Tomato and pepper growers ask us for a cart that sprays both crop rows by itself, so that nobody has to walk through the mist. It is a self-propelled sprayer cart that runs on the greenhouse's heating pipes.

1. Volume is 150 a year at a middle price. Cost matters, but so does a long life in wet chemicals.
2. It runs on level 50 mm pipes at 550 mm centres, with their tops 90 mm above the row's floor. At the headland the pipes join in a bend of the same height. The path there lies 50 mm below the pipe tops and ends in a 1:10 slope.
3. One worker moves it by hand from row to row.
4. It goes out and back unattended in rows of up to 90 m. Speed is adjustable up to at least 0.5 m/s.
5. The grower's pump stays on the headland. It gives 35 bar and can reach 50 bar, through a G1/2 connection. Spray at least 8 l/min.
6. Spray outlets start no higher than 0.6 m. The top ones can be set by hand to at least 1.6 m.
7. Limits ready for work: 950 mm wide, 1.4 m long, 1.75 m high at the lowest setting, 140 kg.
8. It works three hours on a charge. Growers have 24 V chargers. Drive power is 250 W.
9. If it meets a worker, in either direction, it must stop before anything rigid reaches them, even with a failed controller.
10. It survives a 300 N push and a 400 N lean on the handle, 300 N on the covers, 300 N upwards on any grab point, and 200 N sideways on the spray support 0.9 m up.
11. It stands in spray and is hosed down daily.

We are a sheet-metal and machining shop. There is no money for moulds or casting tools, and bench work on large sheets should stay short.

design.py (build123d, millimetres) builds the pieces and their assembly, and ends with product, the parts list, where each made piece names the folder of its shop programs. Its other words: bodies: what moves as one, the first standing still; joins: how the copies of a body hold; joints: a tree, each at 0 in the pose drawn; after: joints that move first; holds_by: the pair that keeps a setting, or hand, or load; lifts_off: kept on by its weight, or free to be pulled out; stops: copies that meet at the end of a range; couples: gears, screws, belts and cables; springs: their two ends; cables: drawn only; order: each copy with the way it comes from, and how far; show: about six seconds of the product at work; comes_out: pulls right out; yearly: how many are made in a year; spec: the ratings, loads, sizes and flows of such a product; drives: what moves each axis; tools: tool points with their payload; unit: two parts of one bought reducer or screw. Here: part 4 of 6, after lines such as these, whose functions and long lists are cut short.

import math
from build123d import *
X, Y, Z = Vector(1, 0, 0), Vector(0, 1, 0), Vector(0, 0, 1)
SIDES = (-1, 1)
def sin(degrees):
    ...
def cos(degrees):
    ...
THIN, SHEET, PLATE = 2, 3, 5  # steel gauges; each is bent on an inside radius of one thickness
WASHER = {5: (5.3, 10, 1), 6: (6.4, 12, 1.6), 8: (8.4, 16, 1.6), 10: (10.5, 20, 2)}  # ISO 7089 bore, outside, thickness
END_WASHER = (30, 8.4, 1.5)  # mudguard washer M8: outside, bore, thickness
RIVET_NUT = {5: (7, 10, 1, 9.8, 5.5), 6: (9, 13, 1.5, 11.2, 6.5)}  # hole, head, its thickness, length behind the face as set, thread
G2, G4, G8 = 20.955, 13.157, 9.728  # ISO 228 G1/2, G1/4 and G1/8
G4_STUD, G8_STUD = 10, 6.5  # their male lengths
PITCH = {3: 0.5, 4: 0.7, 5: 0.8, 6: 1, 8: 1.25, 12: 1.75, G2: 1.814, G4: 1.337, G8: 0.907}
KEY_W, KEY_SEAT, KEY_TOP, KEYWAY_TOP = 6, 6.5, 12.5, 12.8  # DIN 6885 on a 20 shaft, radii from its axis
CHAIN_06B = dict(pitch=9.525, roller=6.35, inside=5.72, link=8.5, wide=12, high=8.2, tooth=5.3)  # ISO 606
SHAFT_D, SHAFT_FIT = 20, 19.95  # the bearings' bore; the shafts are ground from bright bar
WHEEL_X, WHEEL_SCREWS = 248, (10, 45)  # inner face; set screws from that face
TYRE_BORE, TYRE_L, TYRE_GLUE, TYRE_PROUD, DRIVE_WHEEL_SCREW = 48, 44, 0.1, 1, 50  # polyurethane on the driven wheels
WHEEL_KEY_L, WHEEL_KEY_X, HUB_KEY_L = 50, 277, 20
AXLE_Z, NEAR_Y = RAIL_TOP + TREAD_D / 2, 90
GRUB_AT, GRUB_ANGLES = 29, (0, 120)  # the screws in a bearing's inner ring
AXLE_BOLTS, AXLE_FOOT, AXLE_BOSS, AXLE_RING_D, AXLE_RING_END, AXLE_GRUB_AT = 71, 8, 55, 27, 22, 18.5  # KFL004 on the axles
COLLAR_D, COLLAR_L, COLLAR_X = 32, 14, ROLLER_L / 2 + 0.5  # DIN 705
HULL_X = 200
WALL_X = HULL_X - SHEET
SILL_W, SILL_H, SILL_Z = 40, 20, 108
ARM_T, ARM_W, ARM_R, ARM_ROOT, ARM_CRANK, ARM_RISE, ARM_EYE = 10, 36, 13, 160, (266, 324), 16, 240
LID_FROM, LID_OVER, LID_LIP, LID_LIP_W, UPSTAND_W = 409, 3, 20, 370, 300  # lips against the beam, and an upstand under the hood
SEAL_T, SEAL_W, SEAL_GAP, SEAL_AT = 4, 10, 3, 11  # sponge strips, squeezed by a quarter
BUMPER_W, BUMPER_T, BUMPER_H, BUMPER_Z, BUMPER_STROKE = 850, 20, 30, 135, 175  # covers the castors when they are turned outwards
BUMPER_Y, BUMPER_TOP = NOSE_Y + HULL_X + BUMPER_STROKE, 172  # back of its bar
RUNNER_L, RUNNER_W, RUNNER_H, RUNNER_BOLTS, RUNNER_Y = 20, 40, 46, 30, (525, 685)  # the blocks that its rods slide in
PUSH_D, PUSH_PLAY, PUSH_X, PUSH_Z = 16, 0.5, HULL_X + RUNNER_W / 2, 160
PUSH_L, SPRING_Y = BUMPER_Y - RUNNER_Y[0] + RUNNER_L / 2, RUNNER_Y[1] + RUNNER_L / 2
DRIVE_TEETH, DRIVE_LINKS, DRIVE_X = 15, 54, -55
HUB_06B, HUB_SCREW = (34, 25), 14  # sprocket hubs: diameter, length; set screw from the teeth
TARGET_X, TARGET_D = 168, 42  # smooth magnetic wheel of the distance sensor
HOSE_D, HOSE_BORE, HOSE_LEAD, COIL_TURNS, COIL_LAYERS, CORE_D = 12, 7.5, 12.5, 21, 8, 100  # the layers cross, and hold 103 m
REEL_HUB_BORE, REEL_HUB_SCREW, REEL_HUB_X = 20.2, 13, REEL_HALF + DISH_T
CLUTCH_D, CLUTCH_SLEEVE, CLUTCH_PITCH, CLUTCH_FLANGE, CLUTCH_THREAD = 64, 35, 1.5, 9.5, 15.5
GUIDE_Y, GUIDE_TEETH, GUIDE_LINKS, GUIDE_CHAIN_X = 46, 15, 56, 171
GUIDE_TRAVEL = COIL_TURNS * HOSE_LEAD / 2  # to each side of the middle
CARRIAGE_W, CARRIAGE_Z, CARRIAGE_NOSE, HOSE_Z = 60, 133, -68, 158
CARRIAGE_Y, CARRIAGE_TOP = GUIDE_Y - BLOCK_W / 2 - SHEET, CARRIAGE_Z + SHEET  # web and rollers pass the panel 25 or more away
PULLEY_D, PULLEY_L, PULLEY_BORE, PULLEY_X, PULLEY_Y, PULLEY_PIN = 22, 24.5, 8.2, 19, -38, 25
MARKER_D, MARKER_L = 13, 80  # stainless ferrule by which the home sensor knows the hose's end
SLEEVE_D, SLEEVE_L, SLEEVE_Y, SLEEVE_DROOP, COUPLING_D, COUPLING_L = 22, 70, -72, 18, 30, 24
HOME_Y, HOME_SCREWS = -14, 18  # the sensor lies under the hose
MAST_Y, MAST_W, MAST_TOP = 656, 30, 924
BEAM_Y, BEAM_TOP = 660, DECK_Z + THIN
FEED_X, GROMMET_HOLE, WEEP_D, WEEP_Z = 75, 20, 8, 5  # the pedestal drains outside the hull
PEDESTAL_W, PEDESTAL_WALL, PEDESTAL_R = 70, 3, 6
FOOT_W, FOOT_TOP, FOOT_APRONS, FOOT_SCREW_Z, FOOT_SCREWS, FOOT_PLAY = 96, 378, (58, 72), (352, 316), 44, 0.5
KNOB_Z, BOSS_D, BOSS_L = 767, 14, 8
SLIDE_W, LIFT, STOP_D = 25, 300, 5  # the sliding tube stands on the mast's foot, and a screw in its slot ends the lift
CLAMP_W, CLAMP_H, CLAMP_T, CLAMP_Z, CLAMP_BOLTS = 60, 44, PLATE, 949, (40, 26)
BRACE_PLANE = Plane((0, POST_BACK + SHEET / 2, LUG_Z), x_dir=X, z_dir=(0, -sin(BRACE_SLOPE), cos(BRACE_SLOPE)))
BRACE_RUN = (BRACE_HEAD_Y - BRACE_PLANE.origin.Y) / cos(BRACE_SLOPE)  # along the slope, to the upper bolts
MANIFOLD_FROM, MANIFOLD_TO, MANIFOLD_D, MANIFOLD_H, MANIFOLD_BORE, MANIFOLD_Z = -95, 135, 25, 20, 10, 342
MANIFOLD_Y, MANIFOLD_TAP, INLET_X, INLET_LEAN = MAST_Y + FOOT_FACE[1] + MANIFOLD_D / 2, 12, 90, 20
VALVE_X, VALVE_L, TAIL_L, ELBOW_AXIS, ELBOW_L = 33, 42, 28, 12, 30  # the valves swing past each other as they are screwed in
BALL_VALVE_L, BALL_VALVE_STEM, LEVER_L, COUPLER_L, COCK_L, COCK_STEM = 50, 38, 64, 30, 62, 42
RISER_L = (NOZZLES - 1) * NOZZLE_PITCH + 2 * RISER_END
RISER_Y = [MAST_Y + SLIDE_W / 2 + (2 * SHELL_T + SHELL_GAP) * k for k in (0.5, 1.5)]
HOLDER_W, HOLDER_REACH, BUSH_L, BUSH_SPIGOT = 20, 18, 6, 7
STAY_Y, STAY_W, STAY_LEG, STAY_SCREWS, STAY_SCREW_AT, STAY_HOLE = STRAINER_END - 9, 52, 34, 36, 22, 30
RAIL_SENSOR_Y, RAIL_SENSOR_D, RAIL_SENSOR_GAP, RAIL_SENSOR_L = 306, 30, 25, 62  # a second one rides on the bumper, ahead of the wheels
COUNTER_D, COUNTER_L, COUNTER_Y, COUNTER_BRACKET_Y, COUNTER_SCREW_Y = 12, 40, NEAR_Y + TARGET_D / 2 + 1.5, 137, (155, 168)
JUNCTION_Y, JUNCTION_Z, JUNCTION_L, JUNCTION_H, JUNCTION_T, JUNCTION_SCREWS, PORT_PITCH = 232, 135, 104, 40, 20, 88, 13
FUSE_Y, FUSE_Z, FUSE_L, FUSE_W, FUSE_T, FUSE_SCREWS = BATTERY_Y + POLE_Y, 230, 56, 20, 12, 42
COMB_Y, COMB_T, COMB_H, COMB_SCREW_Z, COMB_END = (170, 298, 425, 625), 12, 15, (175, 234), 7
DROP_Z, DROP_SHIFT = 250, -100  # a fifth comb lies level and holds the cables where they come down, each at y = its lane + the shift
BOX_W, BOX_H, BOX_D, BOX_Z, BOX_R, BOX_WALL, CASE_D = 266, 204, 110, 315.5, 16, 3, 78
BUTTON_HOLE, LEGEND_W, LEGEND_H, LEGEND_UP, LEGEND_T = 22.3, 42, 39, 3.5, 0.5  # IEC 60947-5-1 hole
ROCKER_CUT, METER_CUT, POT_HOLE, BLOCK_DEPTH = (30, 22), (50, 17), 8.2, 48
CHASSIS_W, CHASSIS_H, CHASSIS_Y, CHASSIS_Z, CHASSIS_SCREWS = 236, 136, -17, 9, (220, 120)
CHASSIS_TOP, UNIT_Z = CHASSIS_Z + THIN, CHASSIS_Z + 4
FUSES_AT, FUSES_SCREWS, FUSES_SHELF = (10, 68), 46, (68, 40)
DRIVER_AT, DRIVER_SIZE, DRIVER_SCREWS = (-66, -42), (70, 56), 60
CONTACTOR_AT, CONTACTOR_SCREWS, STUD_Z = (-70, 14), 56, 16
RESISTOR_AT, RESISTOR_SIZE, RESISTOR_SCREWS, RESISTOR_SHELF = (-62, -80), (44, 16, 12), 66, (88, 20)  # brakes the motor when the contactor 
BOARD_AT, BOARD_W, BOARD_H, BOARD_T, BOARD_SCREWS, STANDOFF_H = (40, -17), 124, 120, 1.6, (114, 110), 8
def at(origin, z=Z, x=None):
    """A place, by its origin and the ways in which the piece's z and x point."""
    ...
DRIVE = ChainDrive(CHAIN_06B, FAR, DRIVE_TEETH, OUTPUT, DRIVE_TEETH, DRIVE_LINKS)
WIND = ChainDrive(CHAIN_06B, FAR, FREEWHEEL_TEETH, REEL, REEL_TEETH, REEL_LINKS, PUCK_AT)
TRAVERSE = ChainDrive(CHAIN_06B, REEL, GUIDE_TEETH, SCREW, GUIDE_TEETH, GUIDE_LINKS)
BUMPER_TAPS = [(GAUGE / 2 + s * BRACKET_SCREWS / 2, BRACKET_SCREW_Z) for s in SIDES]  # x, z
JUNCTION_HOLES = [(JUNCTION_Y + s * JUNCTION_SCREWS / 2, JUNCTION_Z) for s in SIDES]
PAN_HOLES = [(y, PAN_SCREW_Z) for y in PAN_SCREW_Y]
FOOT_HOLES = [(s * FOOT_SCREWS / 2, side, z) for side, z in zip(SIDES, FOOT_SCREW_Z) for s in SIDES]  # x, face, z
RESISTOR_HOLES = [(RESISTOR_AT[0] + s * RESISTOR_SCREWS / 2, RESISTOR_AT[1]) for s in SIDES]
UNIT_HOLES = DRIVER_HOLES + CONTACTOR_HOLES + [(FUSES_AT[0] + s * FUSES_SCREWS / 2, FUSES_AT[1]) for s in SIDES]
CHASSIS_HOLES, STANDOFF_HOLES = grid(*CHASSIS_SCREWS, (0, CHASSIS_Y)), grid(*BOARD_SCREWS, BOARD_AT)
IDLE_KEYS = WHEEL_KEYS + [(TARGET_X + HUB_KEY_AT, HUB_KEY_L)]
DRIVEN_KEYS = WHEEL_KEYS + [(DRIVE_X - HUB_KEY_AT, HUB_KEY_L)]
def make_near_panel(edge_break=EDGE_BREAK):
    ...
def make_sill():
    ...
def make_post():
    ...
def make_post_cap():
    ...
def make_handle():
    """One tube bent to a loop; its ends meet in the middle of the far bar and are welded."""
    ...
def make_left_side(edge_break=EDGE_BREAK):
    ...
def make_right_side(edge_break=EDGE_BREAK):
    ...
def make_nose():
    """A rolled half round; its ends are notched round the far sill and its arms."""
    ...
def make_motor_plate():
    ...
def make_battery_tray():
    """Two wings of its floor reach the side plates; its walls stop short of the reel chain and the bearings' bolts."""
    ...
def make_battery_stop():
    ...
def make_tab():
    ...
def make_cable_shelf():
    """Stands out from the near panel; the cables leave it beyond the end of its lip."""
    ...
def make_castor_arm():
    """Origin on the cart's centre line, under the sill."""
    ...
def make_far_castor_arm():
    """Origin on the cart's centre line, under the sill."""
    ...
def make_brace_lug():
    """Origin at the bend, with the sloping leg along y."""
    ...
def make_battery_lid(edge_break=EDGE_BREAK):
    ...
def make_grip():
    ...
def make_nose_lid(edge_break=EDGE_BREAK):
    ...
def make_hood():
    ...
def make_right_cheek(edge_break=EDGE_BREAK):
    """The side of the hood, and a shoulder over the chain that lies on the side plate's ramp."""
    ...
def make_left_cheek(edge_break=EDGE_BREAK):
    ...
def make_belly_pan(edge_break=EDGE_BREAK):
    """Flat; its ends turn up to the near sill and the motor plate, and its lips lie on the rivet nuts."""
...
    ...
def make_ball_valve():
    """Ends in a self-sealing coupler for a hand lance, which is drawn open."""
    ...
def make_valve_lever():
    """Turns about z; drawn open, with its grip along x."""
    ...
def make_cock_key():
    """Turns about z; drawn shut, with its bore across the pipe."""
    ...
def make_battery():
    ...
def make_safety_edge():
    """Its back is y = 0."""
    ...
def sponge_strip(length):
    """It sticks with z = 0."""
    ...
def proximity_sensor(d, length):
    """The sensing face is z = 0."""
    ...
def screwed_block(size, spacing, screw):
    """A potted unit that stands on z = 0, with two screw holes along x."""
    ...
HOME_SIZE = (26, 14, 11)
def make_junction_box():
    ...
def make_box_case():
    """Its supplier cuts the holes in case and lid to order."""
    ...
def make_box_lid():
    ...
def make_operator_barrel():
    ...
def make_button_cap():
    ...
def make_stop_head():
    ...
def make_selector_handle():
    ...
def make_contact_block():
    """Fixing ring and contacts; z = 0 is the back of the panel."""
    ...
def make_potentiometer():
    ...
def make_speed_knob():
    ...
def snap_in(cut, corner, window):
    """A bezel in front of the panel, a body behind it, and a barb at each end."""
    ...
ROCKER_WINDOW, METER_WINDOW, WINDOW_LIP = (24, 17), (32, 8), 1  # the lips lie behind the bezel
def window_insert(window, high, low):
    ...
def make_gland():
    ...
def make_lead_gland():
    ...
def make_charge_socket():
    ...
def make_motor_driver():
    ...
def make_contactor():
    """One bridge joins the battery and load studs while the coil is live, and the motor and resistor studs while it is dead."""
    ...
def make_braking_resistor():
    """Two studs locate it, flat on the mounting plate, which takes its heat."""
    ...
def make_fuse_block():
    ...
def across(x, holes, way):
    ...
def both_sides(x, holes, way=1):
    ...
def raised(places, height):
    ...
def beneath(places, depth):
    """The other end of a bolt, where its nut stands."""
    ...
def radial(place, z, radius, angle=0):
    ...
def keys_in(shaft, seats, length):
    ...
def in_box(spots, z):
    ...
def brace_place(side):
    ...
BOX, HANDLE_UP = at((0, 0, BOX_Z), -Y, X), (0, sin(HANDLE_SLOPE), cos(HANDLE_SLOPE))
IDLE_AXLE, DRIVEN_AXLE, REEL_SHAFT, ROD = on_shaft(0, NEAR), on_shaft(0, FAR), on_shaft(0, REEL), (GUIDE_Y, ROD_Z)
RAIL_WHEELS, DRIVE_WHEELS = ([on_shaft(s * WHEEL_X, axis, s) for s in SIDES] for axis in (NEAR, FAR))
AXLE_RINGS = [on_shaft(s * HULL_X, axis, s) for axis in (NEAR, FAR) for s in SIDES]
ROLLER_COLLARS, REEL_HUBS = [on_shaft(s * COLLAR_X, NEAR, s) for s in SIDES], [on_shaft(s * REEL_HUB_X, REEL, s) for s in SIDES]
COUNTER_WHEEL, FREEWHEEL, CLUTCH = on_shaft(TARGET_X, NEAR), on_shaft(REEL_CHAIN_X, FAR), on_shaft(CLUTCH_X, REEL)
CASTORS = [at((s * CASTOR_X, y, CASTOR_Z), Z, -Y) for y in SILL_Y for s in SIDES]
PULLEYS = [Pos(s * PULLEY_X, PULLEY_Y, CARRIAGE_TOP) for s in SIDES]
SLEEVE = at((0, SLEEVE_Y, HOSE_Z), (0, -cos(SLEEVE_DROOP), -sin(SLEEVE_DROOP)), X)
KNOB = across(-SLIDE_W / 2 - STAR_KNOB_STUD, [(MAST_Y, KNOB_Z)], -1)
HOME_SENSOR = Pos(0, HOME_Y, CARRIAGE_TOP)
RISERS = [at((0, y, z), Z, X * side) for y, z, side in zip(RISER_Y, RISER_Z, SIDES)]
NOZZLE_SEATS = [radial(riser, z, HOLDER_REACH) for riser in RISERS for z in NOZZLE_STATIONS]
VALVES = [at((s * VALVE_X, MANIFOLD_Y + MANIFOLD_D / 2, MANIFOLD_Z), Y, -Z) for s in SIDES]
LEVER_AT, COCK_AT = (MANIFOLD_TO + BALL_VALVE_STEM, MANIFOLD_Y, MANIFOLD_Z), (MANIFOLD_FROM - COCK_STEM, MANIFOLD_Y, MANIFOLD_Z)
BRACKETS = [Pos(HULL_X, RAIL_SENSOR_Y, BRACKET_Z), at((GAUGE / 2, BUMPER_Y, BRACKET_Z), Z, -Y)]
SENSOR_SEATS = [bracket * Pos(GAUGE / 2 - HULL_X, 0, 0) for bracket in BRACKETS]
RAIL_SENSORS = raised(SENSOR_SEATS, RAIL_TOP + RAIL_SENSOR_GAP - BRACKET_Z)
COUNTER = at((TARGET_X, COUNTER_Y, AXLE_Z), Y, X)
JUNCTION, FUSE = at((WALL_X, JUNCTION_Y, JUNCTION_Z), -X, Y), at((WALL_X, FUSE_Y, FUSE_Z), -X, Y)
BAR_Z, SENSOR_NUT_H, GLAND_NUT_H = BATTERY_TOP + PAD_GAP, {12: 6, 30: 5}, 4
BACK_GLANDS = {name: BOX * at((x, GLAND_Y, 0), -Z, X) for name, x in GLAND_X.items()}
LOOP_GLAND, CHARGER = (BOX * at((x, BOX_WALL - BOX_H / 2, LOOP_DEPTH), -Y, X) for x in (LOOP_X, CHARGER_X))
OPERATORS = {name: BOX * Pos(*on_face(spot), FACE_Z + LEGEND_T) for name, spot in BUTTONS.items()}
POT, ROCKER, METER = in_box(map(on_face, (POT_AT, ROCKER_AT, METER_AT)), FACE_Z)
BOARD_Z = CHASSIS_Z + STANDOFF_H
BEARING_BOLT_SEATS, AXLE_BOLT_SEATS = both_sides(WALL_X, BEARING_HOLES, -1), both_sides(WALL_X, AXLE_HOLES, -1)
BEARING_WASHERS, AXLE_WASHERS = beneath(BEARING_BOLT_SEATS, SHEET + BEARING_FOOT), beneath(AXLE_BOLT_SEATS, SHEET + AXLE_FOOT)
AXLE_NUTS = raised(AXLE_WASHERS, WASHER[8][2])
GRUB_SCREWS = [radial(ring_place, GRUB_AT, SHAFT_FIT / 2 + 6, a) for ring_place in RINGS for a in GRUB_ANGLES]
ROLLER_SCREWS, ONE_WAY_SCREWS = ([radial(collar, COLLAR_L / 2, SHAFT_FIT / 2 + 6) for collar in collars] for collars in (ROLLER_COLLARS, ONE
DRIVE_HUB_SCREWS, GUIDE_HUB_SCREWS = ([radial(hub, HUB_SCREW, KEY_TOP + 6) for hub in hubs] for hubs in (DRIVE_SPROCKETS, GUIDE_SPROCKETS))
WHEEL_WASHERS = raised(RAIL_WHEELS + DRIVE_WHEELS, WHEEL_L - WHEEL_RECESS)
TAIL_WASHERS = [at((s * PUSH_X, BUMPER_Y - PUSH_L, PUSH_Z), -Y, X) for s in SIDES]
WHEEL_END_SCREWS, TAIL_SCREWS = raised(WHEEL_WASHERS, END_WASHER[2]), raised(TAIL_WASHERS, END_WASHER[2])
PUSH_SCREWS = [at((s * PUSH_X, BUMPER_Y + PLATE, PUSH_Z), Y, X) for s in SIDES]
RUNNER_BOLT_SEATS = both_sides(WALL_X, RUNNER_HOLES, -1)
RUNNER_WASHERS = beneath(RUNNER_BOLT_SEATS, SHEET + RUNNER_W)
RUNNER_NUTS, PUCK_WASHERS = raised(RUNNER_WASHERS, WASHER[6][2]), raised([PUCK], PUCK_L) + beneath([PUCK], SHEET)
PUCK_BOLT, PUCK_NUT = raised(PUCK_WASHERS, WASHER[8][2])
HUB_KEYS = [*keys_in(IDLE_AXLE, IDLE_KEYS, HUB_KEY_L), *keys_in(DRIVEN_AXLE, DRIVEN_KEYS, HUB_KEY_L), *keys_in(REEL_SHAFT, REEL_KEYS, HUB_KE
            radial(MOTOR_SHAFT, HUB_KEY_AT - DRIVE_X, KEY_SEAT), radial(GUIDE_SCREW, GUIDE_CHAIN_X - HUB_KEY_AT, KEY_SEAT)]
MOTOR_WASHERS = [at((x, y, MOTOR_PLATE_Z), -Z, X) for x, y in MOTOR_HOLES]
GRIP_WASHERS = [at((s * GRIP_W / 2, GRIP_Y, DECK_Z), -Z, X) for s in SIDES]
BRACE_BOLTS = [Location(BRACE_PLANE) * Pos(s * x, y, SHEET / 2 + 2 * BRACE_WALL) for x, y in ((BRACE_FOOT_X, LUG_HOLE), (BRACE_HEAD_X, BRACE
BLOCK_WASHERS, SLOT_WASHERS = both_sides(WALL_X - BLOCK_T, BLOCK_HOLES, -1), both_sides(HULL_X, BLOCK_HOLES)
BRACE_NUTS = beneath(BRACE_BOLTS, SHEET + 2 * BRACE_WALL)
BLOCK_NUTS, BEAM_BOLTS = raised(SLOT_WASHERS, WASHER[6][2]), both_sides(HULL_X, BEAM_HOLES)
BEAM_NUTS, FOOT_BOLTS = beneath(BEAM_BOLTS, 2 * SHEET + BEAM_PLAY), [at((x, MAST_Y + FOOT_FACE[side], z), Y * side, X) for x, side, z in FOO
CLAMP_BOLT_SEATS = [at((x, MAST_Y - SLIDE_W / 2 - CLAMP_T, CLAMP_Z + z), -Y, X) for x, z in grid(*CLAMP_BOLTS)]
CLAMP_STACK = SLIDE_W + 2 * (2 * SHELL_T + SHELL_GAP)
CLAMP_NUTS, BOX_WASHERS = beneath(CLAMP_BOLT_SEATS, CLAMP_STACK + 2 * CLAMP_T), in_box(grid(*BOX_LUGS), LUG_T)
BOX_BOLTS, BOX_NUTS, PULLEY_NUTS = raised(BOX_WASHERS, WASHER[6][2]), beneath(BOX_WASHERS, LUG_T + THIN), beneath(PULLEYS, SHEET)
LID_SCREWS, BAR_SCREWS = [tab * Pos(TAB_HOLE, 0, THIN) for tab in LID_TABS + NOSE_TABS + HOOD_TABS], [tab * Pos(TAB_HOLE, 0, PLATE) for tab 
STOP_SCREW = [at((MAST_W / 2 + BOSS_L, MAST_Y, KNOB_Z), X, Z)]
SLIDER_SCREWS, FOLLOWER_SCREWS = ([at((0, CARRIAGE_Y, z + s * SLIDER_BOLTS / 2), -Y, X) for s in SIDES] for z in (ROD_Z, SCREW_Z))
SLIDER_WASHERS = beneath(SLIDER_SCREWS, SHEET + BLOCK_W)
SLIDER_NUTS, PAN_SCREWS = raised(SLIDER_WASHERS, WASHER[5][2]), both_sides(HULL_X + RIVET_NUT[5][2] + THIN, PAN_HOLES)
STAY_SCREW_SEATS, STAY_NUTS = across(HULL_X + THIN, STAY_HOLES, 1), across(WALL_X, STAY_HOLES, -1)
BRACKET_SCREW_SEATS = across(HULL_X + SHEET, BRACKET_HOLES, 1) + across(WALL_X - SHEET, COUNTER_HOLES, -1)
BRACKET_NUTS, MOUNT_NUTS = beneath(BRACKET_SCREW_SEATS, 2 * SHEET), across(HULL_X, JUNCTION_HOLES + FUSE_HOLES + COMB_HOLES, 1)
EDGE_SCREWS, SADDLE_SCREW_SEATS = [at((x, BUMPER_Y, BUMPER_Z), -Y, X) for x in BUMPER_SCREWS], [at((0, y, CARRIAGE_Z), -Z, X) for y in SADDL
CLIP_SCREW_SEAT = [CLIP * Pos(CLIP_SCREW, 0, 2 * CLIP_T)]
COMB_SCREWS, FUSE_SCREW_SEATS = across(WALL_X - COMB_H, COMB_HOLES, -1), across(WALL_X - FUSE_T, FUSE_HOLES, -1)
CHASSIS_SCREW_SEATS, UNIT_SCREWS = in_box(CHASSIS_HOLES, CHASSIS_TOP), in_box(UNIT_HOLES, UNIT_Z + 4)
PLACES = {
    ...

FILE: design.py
    "Guide carriage": [Pos()],
    "Guide roller": raised(PULLEYS, (PULLEY_PIN - PULLEY_L) / 2),
    "Shoulder screw": PULLEYS,
    "Hose saddle": [at((0, 0, CARRIAGE_TOP), X, Y)],
    "Hose marker": [at((0, CARRIAGE_NOSE, HOSE_Z), Y, X)],
    "Hose sleeve": [SLEEVE],
    "Hose coupling": raised([SLEEVE], SLEEVE_L),
    "Home sensor": [HOME_SENSOR],
    "Beam": [Pos(0, BEAM_Y, BEAM_TOP)],
    "Pedestal": [Pos(0, MAST_Y, BEAM_TOP)],
    "Mast foot": [Pos(0, MAST_Y, FOOT_TOP)],
    "Mast": [Pos(0, MAST_Y, FOOT_TOP)],
    "Mast boss": across(-MAST_W / 2, [(MAST_Y, KNOB_Z)], -1) + across(MAST_W / 2, [(MAST_Y, KNOB_Z)], 1),
    "Apex plate": [Location(BRACE_PLANE) * Pos(0, BRACE_RUN, 0)],
    "Brace": [brace_place(s) for s in SIDES],
    "Star knob": KNOB,
    "Knob stud": KNOB,
    "Sliding tube": [Pos(0, MAST_Y, FOOT_TOP)],
    "Mast plug": [Pos(0, MAST_Y, FOOT_TOP + SLIDE_L)],
    "Clamp plate": [at((0, MAST_Y - SLIDE_W / 2, CLAMP_Z), -Y, X), at((0, MAST_Y - SLIDE_W / 2 + CLAMP_STACK, CLAMP_Z), Y, X)],
    "Clamp shell": [at((0, y, CLAMP_Z), -Y * s, X) for y in RISER_Y for s in SIDES],
    "Riser": RISERS,
    "Nozzle holder": [riser * Pos(0, 0, z) for riser in RISERS for z in NOZZLE_STATIONS],
    "Nozzle body": NOZZLE_SEATS,
    "Nozzle": NOZZLE_SEATS,
    "Riser bush": beneath(RISERS, 0) + raised(RISERS, RISER_L),
    "Riser plug": raised(RISERS, RISER_L + BUSH_L),
    "Manifold": [Pos(0, MANIFOLD_Y, MANIFOLD_Z)],
    "Solenoid valve": VALVES,
    "Solenoid coil": VALVES,
    "Hose tail": raised(VALVES, VALVE_L),
    "Ball valve": [at((MANIFOLD_TO, MANIFOLD_Y, MANIFOLD_Z), X, Z)],
    "Valve lever": [at(LEVER_AT, Z, -X)],
    "Drain cock": [at((MANIFOLD_FROM, MANIFOLD_Y, MANIFOLD_Z), -X, -Z)],
    "Cock key": [at(COCK_AT, -Z, X)],
    "Bumper block": [at((s * PUSH_X, y, PUSH_Z), Y, Z) for s in SIDES for y in RUNNER_Y],
    "Bumper rod": [at((s * PUSH_X, BUMPER_Y - PUSH_L / 2, PUSH_Z), Y, X) for s in SIDES],
    "Bumper spring": [at((s * PUSH_X, SPRING_Y, PUSH_Z), Y, X) for s in SIDES],
    "Bumper bar": [at((0, BUMPER_Y + PLATE, 0), -Y, X)],
    "Safety edge": [Pos(0, BUMPER_Y + PLATE, BUMPER_Z)],
    "Rail sensor bracket": BRACKETS,
    "Rail sensor": RAIL_SENSORS,
    "Counter bracket": [Pos(WALL_X, COUNTER_BRACKET_Y, AXLE_Z)],
    "Counter": [COUNTER],
    "Junction box": [JUNCTION],
    "Fuse holder": [FUSE],
    "Cable comb": [at((WALL_X, y, 0), -Y, Z) for y in COMB_Y] + [at((WALL_X, DROP_SHIFT, DROP_Z), Z, Y)],
    "Box case": [BOX],
    "Box lid": [BOX],
    "Gland": [*BACK_GLANDS.values(), LOOP_GLAND],
    "Charge socket": [CHARGER],
    "Gland nut": beneath([*BACK_GLANDS.values(), LOOP_GLAND, CHARGER], BOX_WALL),
    "Mounting plate": raised([BOX], CHASSIS_Z),
    "Board standoff": in_box(STANDOFF_HOLES, CHASSIS_Z),
    "Unit standoff": in_box(UNIT_HOLES, CHASSIS_Z),
    "Resistor stud": in_box(RESISTOR_HOLES, CHASSIS_Z),
    "Control board": in_box([BOARD_AT], BOARD_Z),
    "Motor driver": in_box([DRIVER_AT], UNIT_Z),
    "Contactor": in_box([CONTACTOR_AT], UNIT_Z),
    "Braking resistor": in_box([RESISTOR_AT], CHASSIS_TOP),
    "Fuse block": in_box([FUSES_AT], UNIT_Z),
    "Legend plate": raised(OPERATORS.values(), -LEGEND_T),
    "Contact block": raised(OPERATORS.values(), -LEGEND_T - BOX_WALL),
    "Start bezel": [OPERATORS["start"]],
    "Start button": [OPERATORS["start"]],
    "Test bezel": [OPERATORS["test"]],
    "Test button": [OPERATORS["test"]],
    "Home bezel": [OPERATORS["home"]],
    "Home button": [OPERATORS["home"]],
    "Stop bezel": [OPERATORS["stop"]],
    "Stop button": [OPERATORS["stop"]],
    "Selector bezel": [OPERATORS["spray"], OPERATORS["direction"]],
    "Selector handle": [OPERATORS["spray"] * Rot(0, 0, 225), OPERATORS["direction"] * Rot(0, 0, -45)],
    "Potentiometer": [POT],
    "Potentiometer nut": [POT],
    "Speed knob": [POT * Rot(0, 0, -90)],
    "Power switch": [ROCKER],
    "Power rocker": [ROCKER],
    "Battery meter": [METER],
    "Meter window": [METER],
    "Wheel key": keys_in(IDLE_AXLE, IDLE_KEYS, WHEEL_KEY_L) + keys_in(DRIVEN_AXLE, DRIVEN_KEYS, WHEEL_KEY_L),
    "Hub key": HUB_KEYS,
    "Set screw M8x16": [radial(wheel, z, KEY_TOP + 16) for wheels, screws in ((RAIL_WHEELS, WHEEL_SCREWS), (DRIVE_WHEELS, [DRIVE_WHEEL_SCREW])) for wheel in wheels for z in screws],
    "Set screw M6x8": [radial(hub, REEL_HUB_SCREW, KEY_TOP + 8) for hub in REEL_HUBS] + [radial(COUNTER_WHEEL, HUB_SCREW, KEY_TOP + 8)],
    "Set screw M6x6": GRUB_SCREWS + ROLLER_SCREWS + ONE_WAY_SCREWS + DRIVE_HUB_SCREWS + GUIDE_HUB_SCREWS,
    "Set screw M5x10": [radial(CLUTCH, -CLUTCH_FLANGE / 2, KEY_TOP + 10)],
    "Set screw M5x4": [radial(ring_place, AXLE_GRUB_AT, SHAFT_FIT / 2 + 4, a) for ring_place in AXLE_RINGS for a in GRUB_ANGLES],
    "Bolt M10x30": BEARING_BOLT_SEATS,
    "Bolt M8x40": [PUCK_BOLT],
    "Bolt M8x25": AXLE_BOLT_SEATS,
    "Bolt M8x20": raised(MOTOR_WASHERS, WASHER[8][2]),
    "Bolt M8x16": raised(GRIP_WASHERS, WASHER[8][2]),
    "Bolt M6x100": CLAMP_BOLT_SEATS,
    "Bolt M6x55": RUNNER_BOLT_SEATS,
    "Bolt M6x30": raised(BLOCK_WASHERS, WASHER[6][2]),
    "Bolt M6x16": BOX_BOLTS + BEAM_BOLTS + FOOT_BOLTS,
    "Button screw M8x20": BRACE_BOLTS + PUSH_SCREWS,

    "Button screw M8x16": WHEEL_END_SCREWS + TAIL_SCREWS,
    "Button screw M6x12": BAR_SCREWS,
    "Button screw M6x8": LID_SCREWS,
    "Button screw M5x30": across(WALL_X - JUNCTION_T, JUNCTION_HOLES, -1),
    "Button screw M5x25": COMB_SCREWS + FUSE_SCREW_SEATS,
    "Button screw M5x16": PAN_SCREWS + BRACKET_SCREW_SEATS,
    "Button screw M5x12": STOP_SCREW + STAY_SCREW_SEATS + CLIP_SCREW_SEAT,
    "Button screw M5x8": [at((x, BUMPER_Y - SHEET, z), -Y, X) for x, z in BUMPER_TAPS],
    "Cap screw M5x45": SLIDER_SCREWS,
    "Cap screw M5x12": FOLLOWER_SCREWS + EDGE_SCREWS + SADDLE_SCREW_SEATS,
    "Cap screw M3x16": [HOME_SENSOR * Pos(s * HOME_SCREWS / 2, 0, HOME_SIZE[2]) for s in SIDES],
    "Pan screw M4x8": CHASSIS_SCREW_SEATS + UNIT_SCREWS,
    "Pan screw M3x6": in_box(STANDOFF_HOLES, BOARD_Z + BOARD_T),
    "Washer M10": BEARING_WASHERS,
    "Washer M8": MOTOR_WASHERS + GRIP_WASHERS + AXLE_WASHERS + PUCK_WASHERS,
    "Washer M6": BLOCK_WASHERS + SLOT_WASHERS + BOX_WASHERS + RUNNER_WASHERS,
    "Washer M5": SLIDER_WASHERS,
    "End washer": WHEEL_WASHERS + TAIL_WASHERS,
    "Foot shim": raised(FOOT_BOLTS[2:], -SHEET - FOOT_PLAY),
    "Lock nut M12": raised(CASTORS, ARM_T),
    "Lock nut M10": raised(BEARING_WASHERS, WASHER[10][2]),
    "Lock nut M8": BRACE_NUTS + AXLE_NUTS + [PUCK_NUT],
    "Lock nut M6": PULLEY_NUTS + BLOCK_NUTS + BOX_NUTS + CLAMP_NUTS + BEAM_NUTS + RUNNER_NUTS,
    "Lock nut M5": SLIDER_NUTS + STAY_NUTS + BRACKET_NUTS + MOUNT_NUTS,
    "Lock nut M4": in_box(RESISTOR_HOLES, CHASSIS_TOP + 4),
    "Rivet nut M6": [at((x, MAST_Y + side * PEDESTAL_W / 2, z), Y * side, X) for x, side, z in FOOT_HOLES],
    "Rivet nut M5": both_sides(HULL_X, PAN_HOLES),
    "Sensor nut M30": [nut for seat in SENSOR_SEATS for nut in (seat, *beneath([seat], SHEET))],
    "Sensor nut M12": [at((TARGET_X, COUNTER_BRACKET_Y + SHEET, AXLE_Z), Y, Z), at((TARGET_X, COUNTER_BRACKET_Y, AXLE_Z), -Y, Z)],
}


if __name__ == "__main__":
    assembly = Compound(children=[
        *[place * piece for piece in [make_rail()] for place in PLACES["Rail"]],  # Rail
        *[place * piece for piece in [make_rail_support()] for place in PLACES["Rail support"]],  # Rail support
        *[place * piece for piece in [make_return_bend()] for place in PLACES["Return bend"]],  # Return bend
        *[place * piece for piece in [make_landing()] for place in PLACES["Landing"]],  # Landing
        *[place * piece for piece in [make_end_post()] for place in PLACES["End post"]],  # End post
        *[place * piece for piece in [make_near_panel()] for place in PLACES["Near panel"]],  # Near panel
        *[place * piece for piece in [make_sill()] for place in PLACES["Sill"]],  # Sill
        *[place * piece for piece in [make_post()] for place in PLACES["Post"]],  # Post
        *[place * piece for piece in [make_post_cap()] for place in PLACES["Post cap"]],  # Post cap
        *[place * piece for piece in [make_handle()] for place in PLACES["Handle"]],  # Handle
        *[place * piece for piece in [make_left_side()] for place in PLACES["Left side"]],  # Left side
        *[place * piece for piece in [make_right_side()] for place in PLACES["Right side"]],  # Right side
        *[place * piece for piece in [make_nose()] for place in PLACES["Nose"]],  # Nose
        *[place * piece for piece in [make_motor_plate()] for place in PLACES["Motor plate"]],  # Motor plate
        *[place * piece for piece in [make_battery_tray()] for place in PLACES["Battery tray"]],  # Battery tray
        *[place * piece for piece in [make_battery_stop()] for place in PLACES["Battery stop"]],  # Battery stop
        *[place * piece for piece in [make_tab()] for place in PLACES["Tab"]],  # Tab
        *[place * piece for piece in [make_cable_shelf()] for place in PLACES["Cable shelf"]],  # Cable shelf
        *[place * piece for piece in [make_castor_arm()] for place in PLACES["Castor arm"]],  # Castor arm
        *[place * piece for piece in [make_far_castor_arm()] for place in PLACES["Far castor arm"]],  # Far castor arm
        *[place * piece for piece in [make_brace_lug()] for place in PLACES["Brace lug"]],  # Brace lug
        *[place * piece for piece in [tube_plug(SILL_W, SILL_H)] for place in PLACES["Sill plug"]],  # Sill plug
        *[place * piece for piece in [make_battery_lid()] for place in PLACES["Battery lid"]],  # Battery lid
        *[place * piece for piece in [make_grip()] for place in PLACES["Grip"]],  # Grip
        *[place * piece for piece in [make_nose_lid()] for place in PLACES["Nose lid"]],  # Nose lid
        *[place * piece for piece in [sponge_strip(LID_LIP_W)] for place in PLACES["Lid seal"]],  # Lid seal
        *[place * piece for piece in [sponge_strip(UPSTAND_W)] for place in PLACES["Hood seal"]],  # Hood seal
        *[place * piece for piece in [make_hood()] for place in PLACES["Hood"]],  # Hood
        *[place * piece for piece in [make_left_cheek()] for place in PLACES["Left cheek"]],  # Left cheek
        *[place * piece for piece in [make_right_cheek()] for place in PLACES["Right cheek"]],  # Right cheek
        *[place * piece for piece in [make_belly_pan()] for place in PLACES["Belly pan"]],  # Belly pan
        *[place * piece for piece in [make_battery()] for place in PLACES["Battery"]],  # Battery
        *[place * piece for piece in [make_battery_bar()] for place in PLACES["Battery bar"]],  # Battery bar
        *[place * piece for piece in [make_battery_pad()] for place in PLACES["Battery pad"]],  # Battery pad
        *[place * piece for piece in [make_castor_head()] for place in PLACES["Castor head"]],  # Castor head
        *[place * piece for piece in [make_castor_fork()] for place in PLACES["Castor fork"]],  # Castor fork
        *[place * piece for piece in [make_castor_wheel()] for place in PLACES["Castor wheel"]],  # Castor wheel
        *[place * piece for piece in [make_idle_axle()] for place in PLACES["Idle axle"]],  # Idle axle
        *[place * piece for piece in [make_driven_axle()] for place in PLACES["Driven axle"]],  # Driven axle
        *[place * piece for piece in [make_rail_wheel()] for place in PLACES["Rail wheel"]],  # Rail wheel
        *[place * piece for piece in [make_drive_wheel()] for place in PLACES["Drive wheel"]],  # Drive wheel
        *[place * piece for piece in [make_tyre()] for place in PLACES["Tyre"]],  # Tyre
        *[place * piece for piece in [make_wheel_spacer()] for place in PLACES["Wheel spacer"]],  # Wheel spacer
        *[place * piece for piece in [make_hose_roller()] for place in PLACES["Hose roller"]],  # Hose roller
        *[place * piece for piece in [make_collar()] for place in PLACES["Collar"]],  # Collar
        *[place * piece for piece in [make_bearing_housing()] for place in PLACES["Bearing housing"]],  # Bearing housing
        *[place * piece for piece in [make_bearing_ring()] for place in PLACES["Bearing ring"]],  # Bearing ring
        *[place * piece for piece in [make_axle_housing()] for place in PLACES["Axle housing"]],  # Axle housing
        *[place * piece for piece in [make_axle_ring()] for place in PLACES["Axle ring"]],  # Axle ring
        *[place * piece for piece in [make_gearmotor()] for place in PLACES["Gearmotor"]],  # Gearmotor
        *[place * piece for piece in [make_gearmotor_shaft()] for place in PLACES["Gearmotor shaft"]],  # Gearmotor shaft
        *[place * piece for piece in [hub_sprocket(CHAIN_06B, DRIVE_TEETH, HUB_06B)] for place in PLACES["Drive sprocket"]],  # Drive sprocket
        *[place * piece for piece in [make_counter_wheel()] for place in PLACES["Counter wheel"]],  # Counter wheel
        *[place * piece for piece in [make_freewheel()] for place in PLACES["Freewheel"]],  # Freewheel
        *[place * piece for piece in [make_roller_clutch()] for place in PLACES["Roller clutch"]],  # Roller clutch
        *[place * piece for piece in [hub_sprocket(CHAIN_06B, GUIDE_TEETH, HUB_06B)] for place in PLACES["Guide sprocket"]],  # Guide sprocket
        *[place * piece for piece in [roller_chain(DRIVE)] for place in PLACES["Drive chain"]],  # Drive chain
        *[place * piece for piece in [roller_chain(WIND)] for place in PLACES["Reel chain"]],  # Reel chain
        *[place * piece for piece in [roller_chain(TRAVERSE)] for place in PLACES["Guide chain"]],  # Guide chain
        *[place * piece for piece in [make_chain_tensioner()] for place in PLACES["Chain tensioner"]],  # Chain tensioner
        *[place * piece for piece in [make_reel_shaft()] for place in PLACES["Reel shaft"]],  # Reel shaft
        *[place * piece for piece in [make_reel_core()] for place in PLACES["Reel core"]],  # Reel core
        *[place * piece for piece in [make_reel_flange()] for place in PLACES["Reel flange"]],  # Reel flange
        *[place * piece for piece in [make_reel_hub()] for place in PLACES["Reel hub"]],  # Reel hub
        *[place * piece for piece in [make_mast_boss()] for place in PLACES["Clip boss"]],  # Clip boss
        *[place * piece for piece in [make_hose_clip()] for place in PLACES["Hose clip"]],  # Hose clip
        *[place * piece for piece in [make_stud_coupling()] for place in PLACES["Stud coupling"]],  # Stud coupling
        *[place * piece for piece in [make_gooseneck()] for place in PLACES["Gooseneck"]],  # Gooseneck
        *[place * piece for piece in [make_solder_tail()] for place in PLACES["Solder tail"]],  # Solder tail
        *[place * piece for piece in [make_hose_coil()] for place in PLACES["Hose coil"]],  # Hose coil
        *[place * piece for piece in [make_clutch_hub()] for place in PLACES["Clutch hub"]],  # Clutch hub
        *[place * piece for piece in [make_clutch_lining()] for place in PLACES["Clutch lining"]],  # Clutch lining
        *[place * piece for piece in [make_clutch_bush()] for place in PLACES["Clutch bush"]],  # Clutch bush
        *[place * piece for piece in [make_reel_sprocket()] for place in PLACES["Reel sprocket"]],  # Reel sprocket
        *[place * piece for piece in [make_pressure_plate()] for place in PLACES["Pressure plate"]],  # Pressure plate
        *[place * piece for piece in [make_disc_spring()] for place in PLACES["Disc spring"]],  # Disc spring
        *[place * piece for piece in [make_clutch_nut()] for place in PLACES["Clutch nut"]],  # Clutch nut
        *[place * piece for piece in [screw_plug(G4, 17)] for place in PLACES["Shaft plug"]],  # Shaft plug
        *[place * piece for piece in [make_swivel_spigot()] for place in PLACES["Swivel spigot"]],  # Swivel spigot
        *[place * piece for piece in [make_swivel_body()] for place in PLACES["Swivel body"]],  # Swivel body
        *[place * piece for piece in [make_strainer()] for place in PLACES["Strainer"]],  # Strainer
        *[place * piece for piece in [make_pressure_gauge()] for place in PLACES["Pressure gauge"]],  # Pressure gauge
        *[place * piece for piece in [make_swivel_stay()] for place in PLACES["Swivel stay"]],  # Swivel stay
        *[place * piece for piece in [hose_elbow(G4, G4_STUD)] for place in PLACES["Feed elbow"]],  # Feed elbow
        *[place * piece for piece in [hose_elbow(G8, G8_STUD)] for place in PLACES["Small elbow"]],  # Small elbow
        *[place * piece for piece in [grommet(STAY_HOLE, 24, THIN, 37, 2.2)] for place in PLACES["Stay grommet"]],  # Stay grommet
        *[place * piece for piece in [grommet(GROMMET_HOLE, 15, SHEET, 25, 2)] for place in PLACES["Grommet"]],  # Grommet
        *[place * piece for piece in [make_lead_gland()] for place in PLACES["Lead gland"]],  # Lead gland
        *[place * piece for piece in [thin_nut(12, 17, GLAND_NUT_H)] for place in PLACES["Lead gland nut"]],  # Lead gland nut
        *[place * piece for piece in [make_guide_block()] for place in PLACES["Guide block"]],  # Guide block
        *[place * piece for piece in [make_guide_rod()] for place in PLACES["Guide rod"]],  # Guide rod
        *[place * piece for piece in [make_reversing_screw()] for place in PLACES["Reversing screw"]],  # Reversing screw
        *[place * piece for piece in [make_follower()] for place in PLACES["Follower"]],  # Follower
        *[place * piece for piece in [make_guide_slider()] for place in PLACES["Guide slider"]],  # Guide slider
        *[place * piece for piece in [make_guide_carriage()] for place in PLACES["Guide carriage"]],  # Guide carriage
        *[place * piece for piece in [make_guide_roller()] for place in PLACES["Guide roller"]],  # Guide roller
        *[place * piece for piece in [make_shoulder_screw()] for place in PLACES["Shoulder screw"]],  # Shoulder screw
        *[place * piece for piece in [make_hose_saddle()] for place in PLACES["Hose saddle"]],  # Hose saddle
        *[place * piece for piece in [sleeve(MARKER_D, HOSE_D, MARKER_L)] for place in PLACES["Hose marker"]],  # Hose marker
        *[place * piece for piece in [make_hose_sleeve()] for place in PLACES["Hose sleeve"]],  # Hose sleeve
        *[place * piece for piece in [make_hose_coupling()] for place in PLACES["Hose coupling"]],  # Hose coupling
        *[place * piece for piece in [screwed_block(HOME_SIZE, HOME_SCREWS, 3)] for place in PLACES["Home sensor"]],  # Home sensor
        *[place * piece for piece in [make_beam()] for place in PLACES["Beam"]],  # Beam
        *[place * piece for piece in [make_pedestal()] for place in PLACES["Pedestal"]],  # Pedestal
        *[place * piece for piece in [make_mast_foot()] for place in PLACES["Mast foot"]],  # Mast foot
        *[place * piece for piece in [make_mast()] for place in PLACES["Mast"]],  # Mast
        *[place * piece for piece in [make_mast_boss()] for place in PLACES["Mast boss"]],  # Mast boss
        *[place * piece for piece in [make_apex_plate()] for place in PLACES["Apex plate"]],  # Apex plate
        *[place * piece for piece in [make_brace()] for place in PLACES["Brace"]],  # Brace
        *[place * piece for piece in [make_star_knob_knob()] for place in PLACES["Star knob"]],  # Star knob
        *[place * piece for piece in [make_star_knob_insert()] for place in PLACES["Knob stud"]],  # Knob stud
        *[place * piece for piece in [make_sliding_tube()] for place in PLACES["Sliding tube"]],  # Sliding tube
        *[place * piece for piece in [tube_plug(SLIDE_W, SLIDE_W)] for place in PLACES["Mast plug"]],  # Mast plug
        *[place * piece for piece in [make_clamp_plate()] for place in PLACES["Clamp plate"]],  # Clamp plate
        *[place * piece for piece in [make_clamp_shell()] for place in PLACES["Clamp shell"]],  # Clamp shell
        *[place * piece for piece in [make_riser()] for place in PLACES["Riser"]],  # Riser
        *[place * piece for piece in [make_nozzle_holder()] for place in PLACES["Nozzle holder"]],  # Nozzle holder
        *[place * piece for piece in [make_nozzle_body()] for place in PLACES["Nozzle body"]],  # Nozzle body
        *[place * piece for piece in [make_nozzle()] for place in PLACES["Nozzle"]],  # Nozzle
        *[place * piece for piece in [make_riser_bush()] for place in PLACES["Riser bush"]],  # Riser bush
        *[place * piece for piece in [screw_plug(G8, 14)] for place in PLACES["Riser plug"]],  # Riser plug
        *[place * piece for piece in [make_manifold()] for place in PLACES["Manifold"]],  # Manifold
        *[place * piece for piece in [make_solenoid_valve()] for place in PLACES["Solenoid valve"]],  # Solenoid valve
        *[place * piece for piece in [make_solenoid_coil()] for place in PLACES["Solenoid coil"]],  # Solenoid coil
        *[place * piece for piece in [make_hose_tail()] for place in PLACES["Hose tail"]],  # Hose tail
        *[place * piece for piece in [make_ball_valve()] for place in PLACES["Ball valve"]],  # Ball valve
        *[place * piece for piece in [make_valve_lever()] for place in PLACES["Valve lever"]],  # Valve lever
        *[place * piece for piece in [cock_body(COCK_L, COCK_STEM)] for place in PLACES["Drain cock"]],  # Drain cock
        *[place * piece for piece in [make_cock_key()] for place in PLACES["Cock key"]],  # Cock key
        *[place * piece for piece in [make_bumper_block()] for place in PLACES["Bumper block"]],  # Bumper block
        *[place * piece for piece in [make_bumper_rod()] for place in PLACES["Bumper rod"]],  # Bumper rod
        *[place * piece for piece in [make_bumper_spring()] for place in PLACES["Bumper spring"]],  # Bumper spring
        *[place * piece for piece in [make_bumper_bar()] for place in PLACES["Bumper bar"]],  # Bumper bar
        *[place * piece for piece in [make_safety_edge()] for place in PLACES["Safety edge"]],  # Safety edge
        *[place * piece for piece in [make_rail_sensor_bracket()] for place in PLACES["Rail sensor bracket"]],  # Rail sensor bracket
        *[place * piece for piece in [proximity_sensor(RAIL_SENSOR_D, RAIL_SENSOR_L)] for place in PLACES["Rail sensor"]],  # Rail sensor
        *[place * piece for piece in [make_counter_bracket()] for place in PLACES["Counter bracket"]],  # Counter bracket
        *[place * piece for piece in [proximity_sensor(COUNTER_D, COUNTER_L)] for place in PLACES["Counter"]],  # Counter
        *[place * piece for piece in [make_junction_box()] for place in PLACES["Junction box"]],  # Junction box
        *[place * piece for piece in [screwed_block((FUSE_L, FUSE_W, FUSE_T), FUSE_SCREWS, 5)] for place in PLACES["Fuse holder"]],  # Fuse holder
        *[place * piece for piece in [make_cable_comb()] for place in PLACES["Cable comb"]],  # Cable comb
        *[place * piece for piece in [make_box_case()] for place in PLACES["Box case"]],  # Box case
        *[place * piece for piece in [make_box_lid()] for place in PLACES["Box lid"]],  # Box lid
        *[place * piece for piece in [make_gland()] for place in PLACES["Gland"]],  # Gland
        *[place * piece for piece in [make_charge_socket()] for place in PLACES["Charge socket"]],  # Charge socket
        *[place * piece for piece in [thin_nut(16, 20, GLAND_NUT_H)] for place in PLACES["Gland nut"]],  # Gland nut
        *[place * piece for piece in [make_mounting_plate()] for place in PLACES["Mounting plate"]],  # Mounting plate
        *[place * piece for piece in [sleeve(STANDOFF_D[3], 3, STANDOFF_H)] for place in PLACES["Board standoff"]],  # Board standoff
        *[place * piece for piece in [sleeve(STANDOFF_D[4], 4, UNIT_Z - CHASSIS_Z)] for place in PLACES["Unit standoff"]],  # Unit standoff
        *[place * piece for piece in [make_clinch_stud()] for place in PLACES["Resistor stud"]],  # Resistor stud
        *[place * piece for piece in [make_control_board()] for place in PLACES["Control board"]],  # Control board
        *[place * piece for piece in [make_motor_driver()] for place in PLACES["Motor driver"]],  # Motor driver
        *[place * piece for piece in [make_contactor()] for place in PLACES["Contactor"]],  # Contactor
        *[place * piece for piece in [make_braking_resistor()] for place in PLACES["Braking resistor"]],  # Braking resistor
        *[place * piece for piece in [make_fuse_block()] for place in PLACES["Fuse block"]],  # Fuse block
        *[place * piece for piece in [make_legend_plate()] for place in PLACES["Legend plate"]],  # Legend plate
        *[place * piece for piece in [make_contact_block()] for place in PLACES["Contact block"]],  # Contact block
        *[place * piece for piece in [make_operator_barrel()] for place in PLACES["Start bezel"]],  # Start bezel
        *[place * piece for piece in [make_button_cap()] for place in PLACES["Start button"]],  # Start button
        *[place * piece for piece in [make_operator_barrel()] for place in PLACES["Test bezel"]],  # Test bezel
        *[place * piece for piece in [make_button_cap()] for place in PLACES["Test button"]],  # Test button
        *[place * piece for piece in [make_operator_barrel()] for place in PLACES["Home bezel"]],  # Home bezel
        *[place * piece for piece in [make_button_cap()] for place in PLACES["Home button"]],  # Home button
        *[place * piece for piece in [make_operator_barrel()] for place in PLACES["Stop bezel"]],  # Stop bezel
        *[place * piece for piece in [make_stop_head()] for place in PLACES["Stop button"]],  # Stop button
        *[place * piece for piece in [make_operator_barrel()] for place in PLACES["Selector bezel"]],  # Selector bezel
        *[place * piece for piece in [make_selector_handle()] for place in PLACES["Selector handle"]],  # Selector handle
        *[place * piece for piece in [make_potentiometer()] for place in PLACES["Potentiometer"]],  # Potentiometer
        *[place * piece for piece in [thin_nut(8, 11, 2)] for place in PLACES["Potentiometer nut"]],  # Potentiometer nut
        *[place * piece for piece in [make_speed_knob()] for place in PLACES["Speed knob"]],  # Speed knob
        *[place * piece for piece in [snap_in(ROCKER_CUT, 2, ROCKER_WINDOW)] for place in PLACES["Power switch"]],  # Power switch
        *[place * piece for piece in [window_insert(ROCKER_WINDOW, 7, 4)] for place in PLACES["Power rocker"]],  # Power rocker
        *[place * piece for piece in [snap_in(METER_CUT, 7, METER_WINDOW)] for place in PLACES["Battery meter"]],  # Battery meter
        *[place * piece for piece in [window_insert(METER_WINDOW, 2.8, 2.8)] for place in PLACES["Meter window"]],  # Meter window
        *[place * piece for piece in [parallel_key(WHEEL_KEY_L)] for place in PLACES["Wheel key"]],  # Wheel key
        *[place * piece for piece in [parallel_key(HUB_KEY_L)] for place in PLACES["Hub key"]],  # Hub key
        *[place * piece for piece in [set_screw(8, 16)] for place in PLACES["Set screw M8x16"]],  # Set screw M8x16
        *[place * piece for piece in [set_screw(6, 8)] for place in PLACES["Set screw M6x8"]],  # Set screw M6x8
        *[place * piece for piece in [set_screw(6, 6)] for place in PLACES["Set screw M6x6"]],  # Set screw M6x6
        *[place * piece for piece in [set_screw(5, 10)] for place in PLACES["Set screw M5x10"]],  # Set screw M5x10
        *[place * piece for piece in [set_screw(5, 4)] for place in PLACES["Set screw M5x4"]],  # Set screw M5x4
        *[place * piece for piece in [hex_bolt(10, 30)] for place in PLACES["Bolt M10x30"]],  # Bolt M10x30
        *[place * piece for piece in [hex_bolt(8, 40)] for place in PLACES["Bolt M8x40"]],  # Bolt M8x40
        *[place * piece for piece in [hex_bolt(8, 25)] for place in PLACES["Bolt M8x25"]],  # Bolt M8x25
        *[place * piece for piece in [hex_bolt(8, 20)] for place in PLACES["Bolt M8x20"]],  # Bolt M8x20
        *[place * piece for piece in [hex_bolt(8, 16)] for place in PLACES["Bolt M8x16"]],  # Bolt M8x16
        *[place * piece for piece in [hex_bolt(6, 100)] for place in PLACES["Bolt M6x100"]],  # Bolt M6x100
        *[place * piece for piece in [hex_bolt(6, 55)] for place in PLACES["Bolt M6x55"]],  # Bolt M6x55
        *[place * piece for piece in [hex_bolt(6, 30)] for place in PLACES["Bolt M6x30"]],  # Bolt M6x30
        *[place * piece for piece in [hex_bolt(6, 16)] for place in PLACES["Bolt M6x16"]],  # Bolt M6x16
        *[place * piece for piece in [button_screw(8, 20)] for place in PLACES["Button screw M8x20"]],  # Button screw M8x20

        *[place * piece for piece in [button_screw(8, 16)] for place in PLACES["Button screw M8x16"]],  # Button screw M8x16
        *[place * piece for piece in [button_screw(6, 12)] for place in PLACES["Button screw M6x12"]],  # Button screw M6x12
        *[place * piece for piece in [button_screw(6, 8)] for place in PLACES["Button screw M6x8"]],  # Button screw M6x8
        *[place * piece for piece in [button_screw(5, 30)] for place in PLACES["Button screw M5x30"]],  # Button screw M5x30
        *[place * piece for piece in [button_screw(5, 25)] for place in PLACES["Button screw M5x25"]],  # Button screw M5x25
        *[place * piece for piece in [button_screw(5, 16)] for place in PLACES["Button screw M5x16"]],  # Button screw M5x16
        *[place * piece for piece in [button_screw(5, 12)] for place in PLACES["Button screw M5x12"]],  # Button screw M5x12
        *[place * piece for piece in [button_screw(5, 8)] for place in PLACES["Button screw M5x8"]],  # Button screw M5x8
        *[place * piece for piece in [cap_screw(5, 45)] for place in PLACES["Cap screw M5x45"]],  # Cap screw M5x45
        *[place * piece for piece in [cap_screw(5, 12)] for place in PLACES["Cap screw M5x12"]],  # Cap screw M5x12
        *[place * piece for piece in [cap_screw(3, 16)] for place in PLACES["Cap screw M3x16"]],  # Cap screw M3x16
        *[place * piece for piece in [pan_screw(4, 8)] for place in PLACES["Pan screw M4x8"]],  # Pan screw M4x8
        *[place * piece for piece in [pan_screw(3, 6)] for place in PLACES["Pan screw M3x6"]],  # Pan screw M3x6
        *[place * piece for piece in [washer(10)] for place in PLACES["Washer M10"]],  # Washer M10
        *[place * piece for piece in [washer(8)] for place in PLACES["Washer M8"]],  # Washer M8
        *[place * piece for piece in [washer(6)] for place in PLACES["Washer M6"]],  # Washer M6
        *[place * piece for piece in [washer(5)] for place in PLACES["Washer M5"]],  # Washer M5
        *[place * piece for piece in [sleeve(*END_WASHER)] for place in PLACES["End washer"]],  # End washer
        *[place * piece for piece in [sleeve(12, 6.1, FOOT_PLAY)] for place in PLACES["Foot shim"]],  # Foot shim
        *[place * piece for piece in [lock_nut(12)] for place in PLACES["Lock nut M12"]],  # Lock nut M12
        *[place * piece for piece in [lock_nut(10)] for place in PLACES["Lock nut M10"]],  # Lock nut M10
        *[place * piece for piece in [lock_nut(8)] for place in PLACES["Lock nut M8"]],  # Lock nut M8
        *[place * piece for piece in [lock_nut(6)] for place in PLACES["Lock nut M6"]],  # Lock nut M6
        *[place * piece for piece in [lock_nut(5)] for place in PLACES["Lock nut M5"]],  # Lock nut M5
        *[place * piece for piece in [lock_nut(4)] for place in PLACES["Lock nut M4"]],  # Lock nut M4
        *[place * piece for piece in [rivet_nut(6)] for place in PLACES["Rivet nut M6"]],  # Rivet nut M6
        *[place * piece for piece in [rivet_nut(5)] for place in PLACES["Rivet nut M5"]],  # Rivet nut M5
        *[place * piece for piece in [thin_nut(30, 36, SENSOR_NUT_H[30])] for place in PLACES["Sensor nut M30"]],  # Sensor nut M30
        *[place * piece for piece in [thin_nut(12, 18, SENSOR_NUT_H[12])] for place in PLACES["Sensor nut M12"]],  # Sensor nut M12
    ])


# ---------------------------------------------------------------- pieces
RED, ORANGE = "#d8232a paint", "#f26a21 paint"
ZINC, BLACK, GREY, RUBBER = "zinc steel", "black plastic", "#dcdcdc plastic", "black rubber"
YELLOW_ZINC = "brass"
STEEL, STRONG_STEEL, STAINLESS, ACETAL = "mild steel S235", "structural steel S355", "stainless steel 304", "acetal (POM)"


def made(material, finish, *names):
    return {name: {"folder": name.lower().replace(" ", "_"), "material": material, "finish": finish} for name in names}


def bought(what, material, finish, grams, *threads, **words):
    return {"bought": what, "material": material, "finish": finish, "grams": grams, **({"threads": list(threads)} if threads else {}), **words}


def male(d, start, end, pitch=None):
    start, end = ([0, 0, p] if isinstance(p, (int, float)) else list(p) for p in (start, end))
    return {"male": True, "d": d, "pitch": pitch or PITCH[d], "from": start, "to": end}


def female(d, start, end, pitch=None):
    return {**male(d, start, end, pitch), "male": False}


def hub_tap(hub):
    return female(6, (hub[0] / 2, 0, HUB_SCREW), (KEYWAY_TOP, 0, HUB_SCREW))


def operator(what, bezel, head, bezel_finish, head_finish):
    return {bezel: bought(what, "PA6", bezel_finish, 14, male(22, -1, -15, 1.5)), head: bought(what, "PC", head_finish, 5)}


STANDARDS = {"Set screw": "ISO4026", "Bolt": "ISO4017", "Button screw": "ISO7380", "Cap screw": "ISO4762", "Pan screw": "ISO7045", "Washer": "ISO7089", "Lock nut": "ISO10511"}
BEARING, AXLE_BEARING = "sealed flange bearing unit UCFL204, bore 20", "sealed flange bearing unit KFL004, bore 20"
NOZZLE = "nozzle body G1/8 with 100 mesh strainer, drip stop and cap nut, and flat fan tip 80 degrees, size 01, ceramic"
CASTOR = "swivel castor 65 with stem M12 and polyurethane tyre, 125 kg"
GEARMOTOR = "worm gear motor 24 V 250 W, reducer 10:1, 180 rpm, IP65"
TRAVERSER = f"self-reversing lead screw 20, lead {HOSE_LEAD}, stroke {2 * GUIDE_TRAVEL:g}, with follower"
SWIVEL, SOLENOID = "swivel joint G1/4, 70 bar, FKM seals", "solenoid valve G1/4 24 V 8 W, normally closed, 50 bar"
STAR_KNOB = "star knob 25, M5x16 stud, DIN 6336"
SPROCKET = "sprocket 06B-1, 15 teeth, bore 20, keyway 6"
BALL_VALVE, COCK = "ball valve G1/4 with lever and lance coupler, 50 bar", "plug cock G1/4, 50 bar"
ROCKER_SWITCH, BATTERY_METER = "splash-proof rocker switch 30 x 22, 16 A, with panel gasket", "battery level indicator 24 V, with panel gasket"

PIECES = {
    **made(STEEL, RED, "Near panel", "Sill", "Post", "Post cap", "Handle", "Left side", "Right side", "Nose", "Motor plate", "Battery tray", "Battery stop", "Tab",
           "Cable shelf", "Brace lug", "Grip", "Belly pan", "Beam", "Pedestal", "Mast foot", "Mast", "Mast boss", "Apex plate", "Bumper bar"),
    **made(STRONG_STEEL, RED, "Castor arm", "Far castor arm"),
    **made(STEEL, ORANGE, "Battery lid", "Nose lid", "Left cheek", "Right cheek", "Brace", "Reel core", "Reel hub"),
    "Clip boss": {"folder": "mast_boss", "material": STEEL, "finish": ORANGE},
    **made("steel DC01", ORANGE, "Hood", "Reel flange"),
    **made(STEEL, YELLOW_ZINC, "Sliding tube", "Clamp plate"),
    **made(STEEL, ZINC, "Battery bar", "Pressure plate", "Swivel stay", "Rail sensor bracket", "Counter bracket"),
    **made(STRONG_STEEL, ZINC, "Guide carriage"),
    **made("steel C45", YELLOW_ZINC, "Rail wheel", "Drive wheel"),
    **made("TPU", "#b8323a plastic", "Tyre"),
    **made("steel C45", ZINC, "Idle axle"),
    **made("hardened shaft steel", ZINC, "Driven axle"),
    **made("steel C45", "grey steel", "Clutch hub", "Reel sprocket"),
    **made("phosphor bronze", "bronze", "Clutch bush"),
    **made("galvanised steel DX51D", ZINC, "Mounting plate"),
    **made(STAINLESS, "stainless steel", "Reel shaft", "Guide rod", "Riser", "Nozzle holder", "Riser bush", "Gooseneck", "Wheel spacer", "Bumper rod", "Bumper spring"),
    **made(STAINLESS, RED, "Manifold"),
    **made(ACETAL, "white plastic", "Hose roller", "Guide block", "Guide slider", "Guide roller", "Hose saddle", "Chain tensioner"),
    **made(ACETAL, BLACK, "Clamp shell", "Cable comb", "Bumper block"),
    **made("phenolic laminate", "#6b4226 plastic", "Clutch lining"),
    **made("foam", RUBBER, "Battery pad"),
    **made("aluminium 5052-H32", "aluminium", "Legend plate"),
    **made("FR4", "green plastic", "Control board"),
    **{name: {"bought": f"{STANDARDS[kind]} {size}"} for name in PLACES for kind, _, size in [name.rpartition(" ")] if kind in STANDARDS},
    **{f"Rivet nut M{d}": bought(f"blind rivet nut M{d}, flat head, sheet 0.5-3, steel", "steel", ZINC, grams, female(d, RIVET_NUT[d][4] - RIVET_NUT[d][3], -RIVET_NUT[d][3]), set=True)
       for d, grams in ((5, 2), (6, 4))},
    "Rail": bought("heating pipe 50 x 2.5", STEEL, "#e6e6e2 paint", 6500),
    "Return bend": bought("return bend of heating pipe 50 x 2.5, gauge 550", STEEL, "#e6e6e2 paint", 2500),
    "Landing": bought("headland landing plate with a 1:10 slope", STEEL, ZINC, 12200),
    "Rail support": bought("pipe rail support, gauge 550", STEEL, ZINC, 1500),
    "End post": bought("pipe rail end stop", STEEL, ZINC, 600),
    "Sill plug": bought("ribbed tube plug 40 x 20", "LDPE", "#d8232a plastic", 4),
    "Mast plug": bought("ribbed tube plug 25 x 25", "LDPE", BLACK, 3),
    "Lid seal": bought(f"self-adhesive sponge rubber strip {SEAL_W} x {SEAL_T}, {LID_LIP_W} long", "foam", RUBBER, 2),
    "Hood seal": bought(f"self-adhesive sponge rubber strip {SEAL_W} x {SEAL_T}, {UPSTAND_W} long", "foam", RUBBER, 2),
    "Battery": bought("sealed lead-acid battery 12 V 40 Ah with carrying handle", "ABS", "#303336 plastic", 13000),
    "Castor head": bought(CASTOR, "steel", ZINC, 110, male(12, 2, 26)),
    "Castor fork": bought(CASTOR, "steel", ZINC, 170),
    "Castor wheel": bought(CASTOR, "polyurethane", "#b8323a plastic", 110),
    "Collar": bought("shaft collar DIN 705 A 20", "steel", ZINC, 50, female(6, (COLLAR_D / 2, 0, COLLAR_L / 2), (SHAFT_D / 2, 0, COLLAR_L / 2))),
    "Bearing housing": bought(BEARING, "cast iron", "#2f5d8a paint", 388),
    "Bearing ring": bought(BEARING, "bearing steel 100Cr6", "bright steel", 72,
                           *[female(6, (14.1 * cos(a), 14.1 * sin(a), GRUB_AT), (10 * cos(a), 10 * sin(a), GRUB_AT)) for a in GRUB_ANGLES]),
    "Axle housing": bought(AXLE_BEARING, "zinc", "grey steel", 110),
    "Axle ring": bought(AXLE_BEARING, "bearing steel 100Cr6", "bright steel", 38,
                        *[female(5, *[(d / 2 * cos(a), d / 2 * sin(a), AXLE_GRUB_AT) for d in (AXLE_RING_D, SHAFT_D)]) for a in GRUB_ANGLES]),
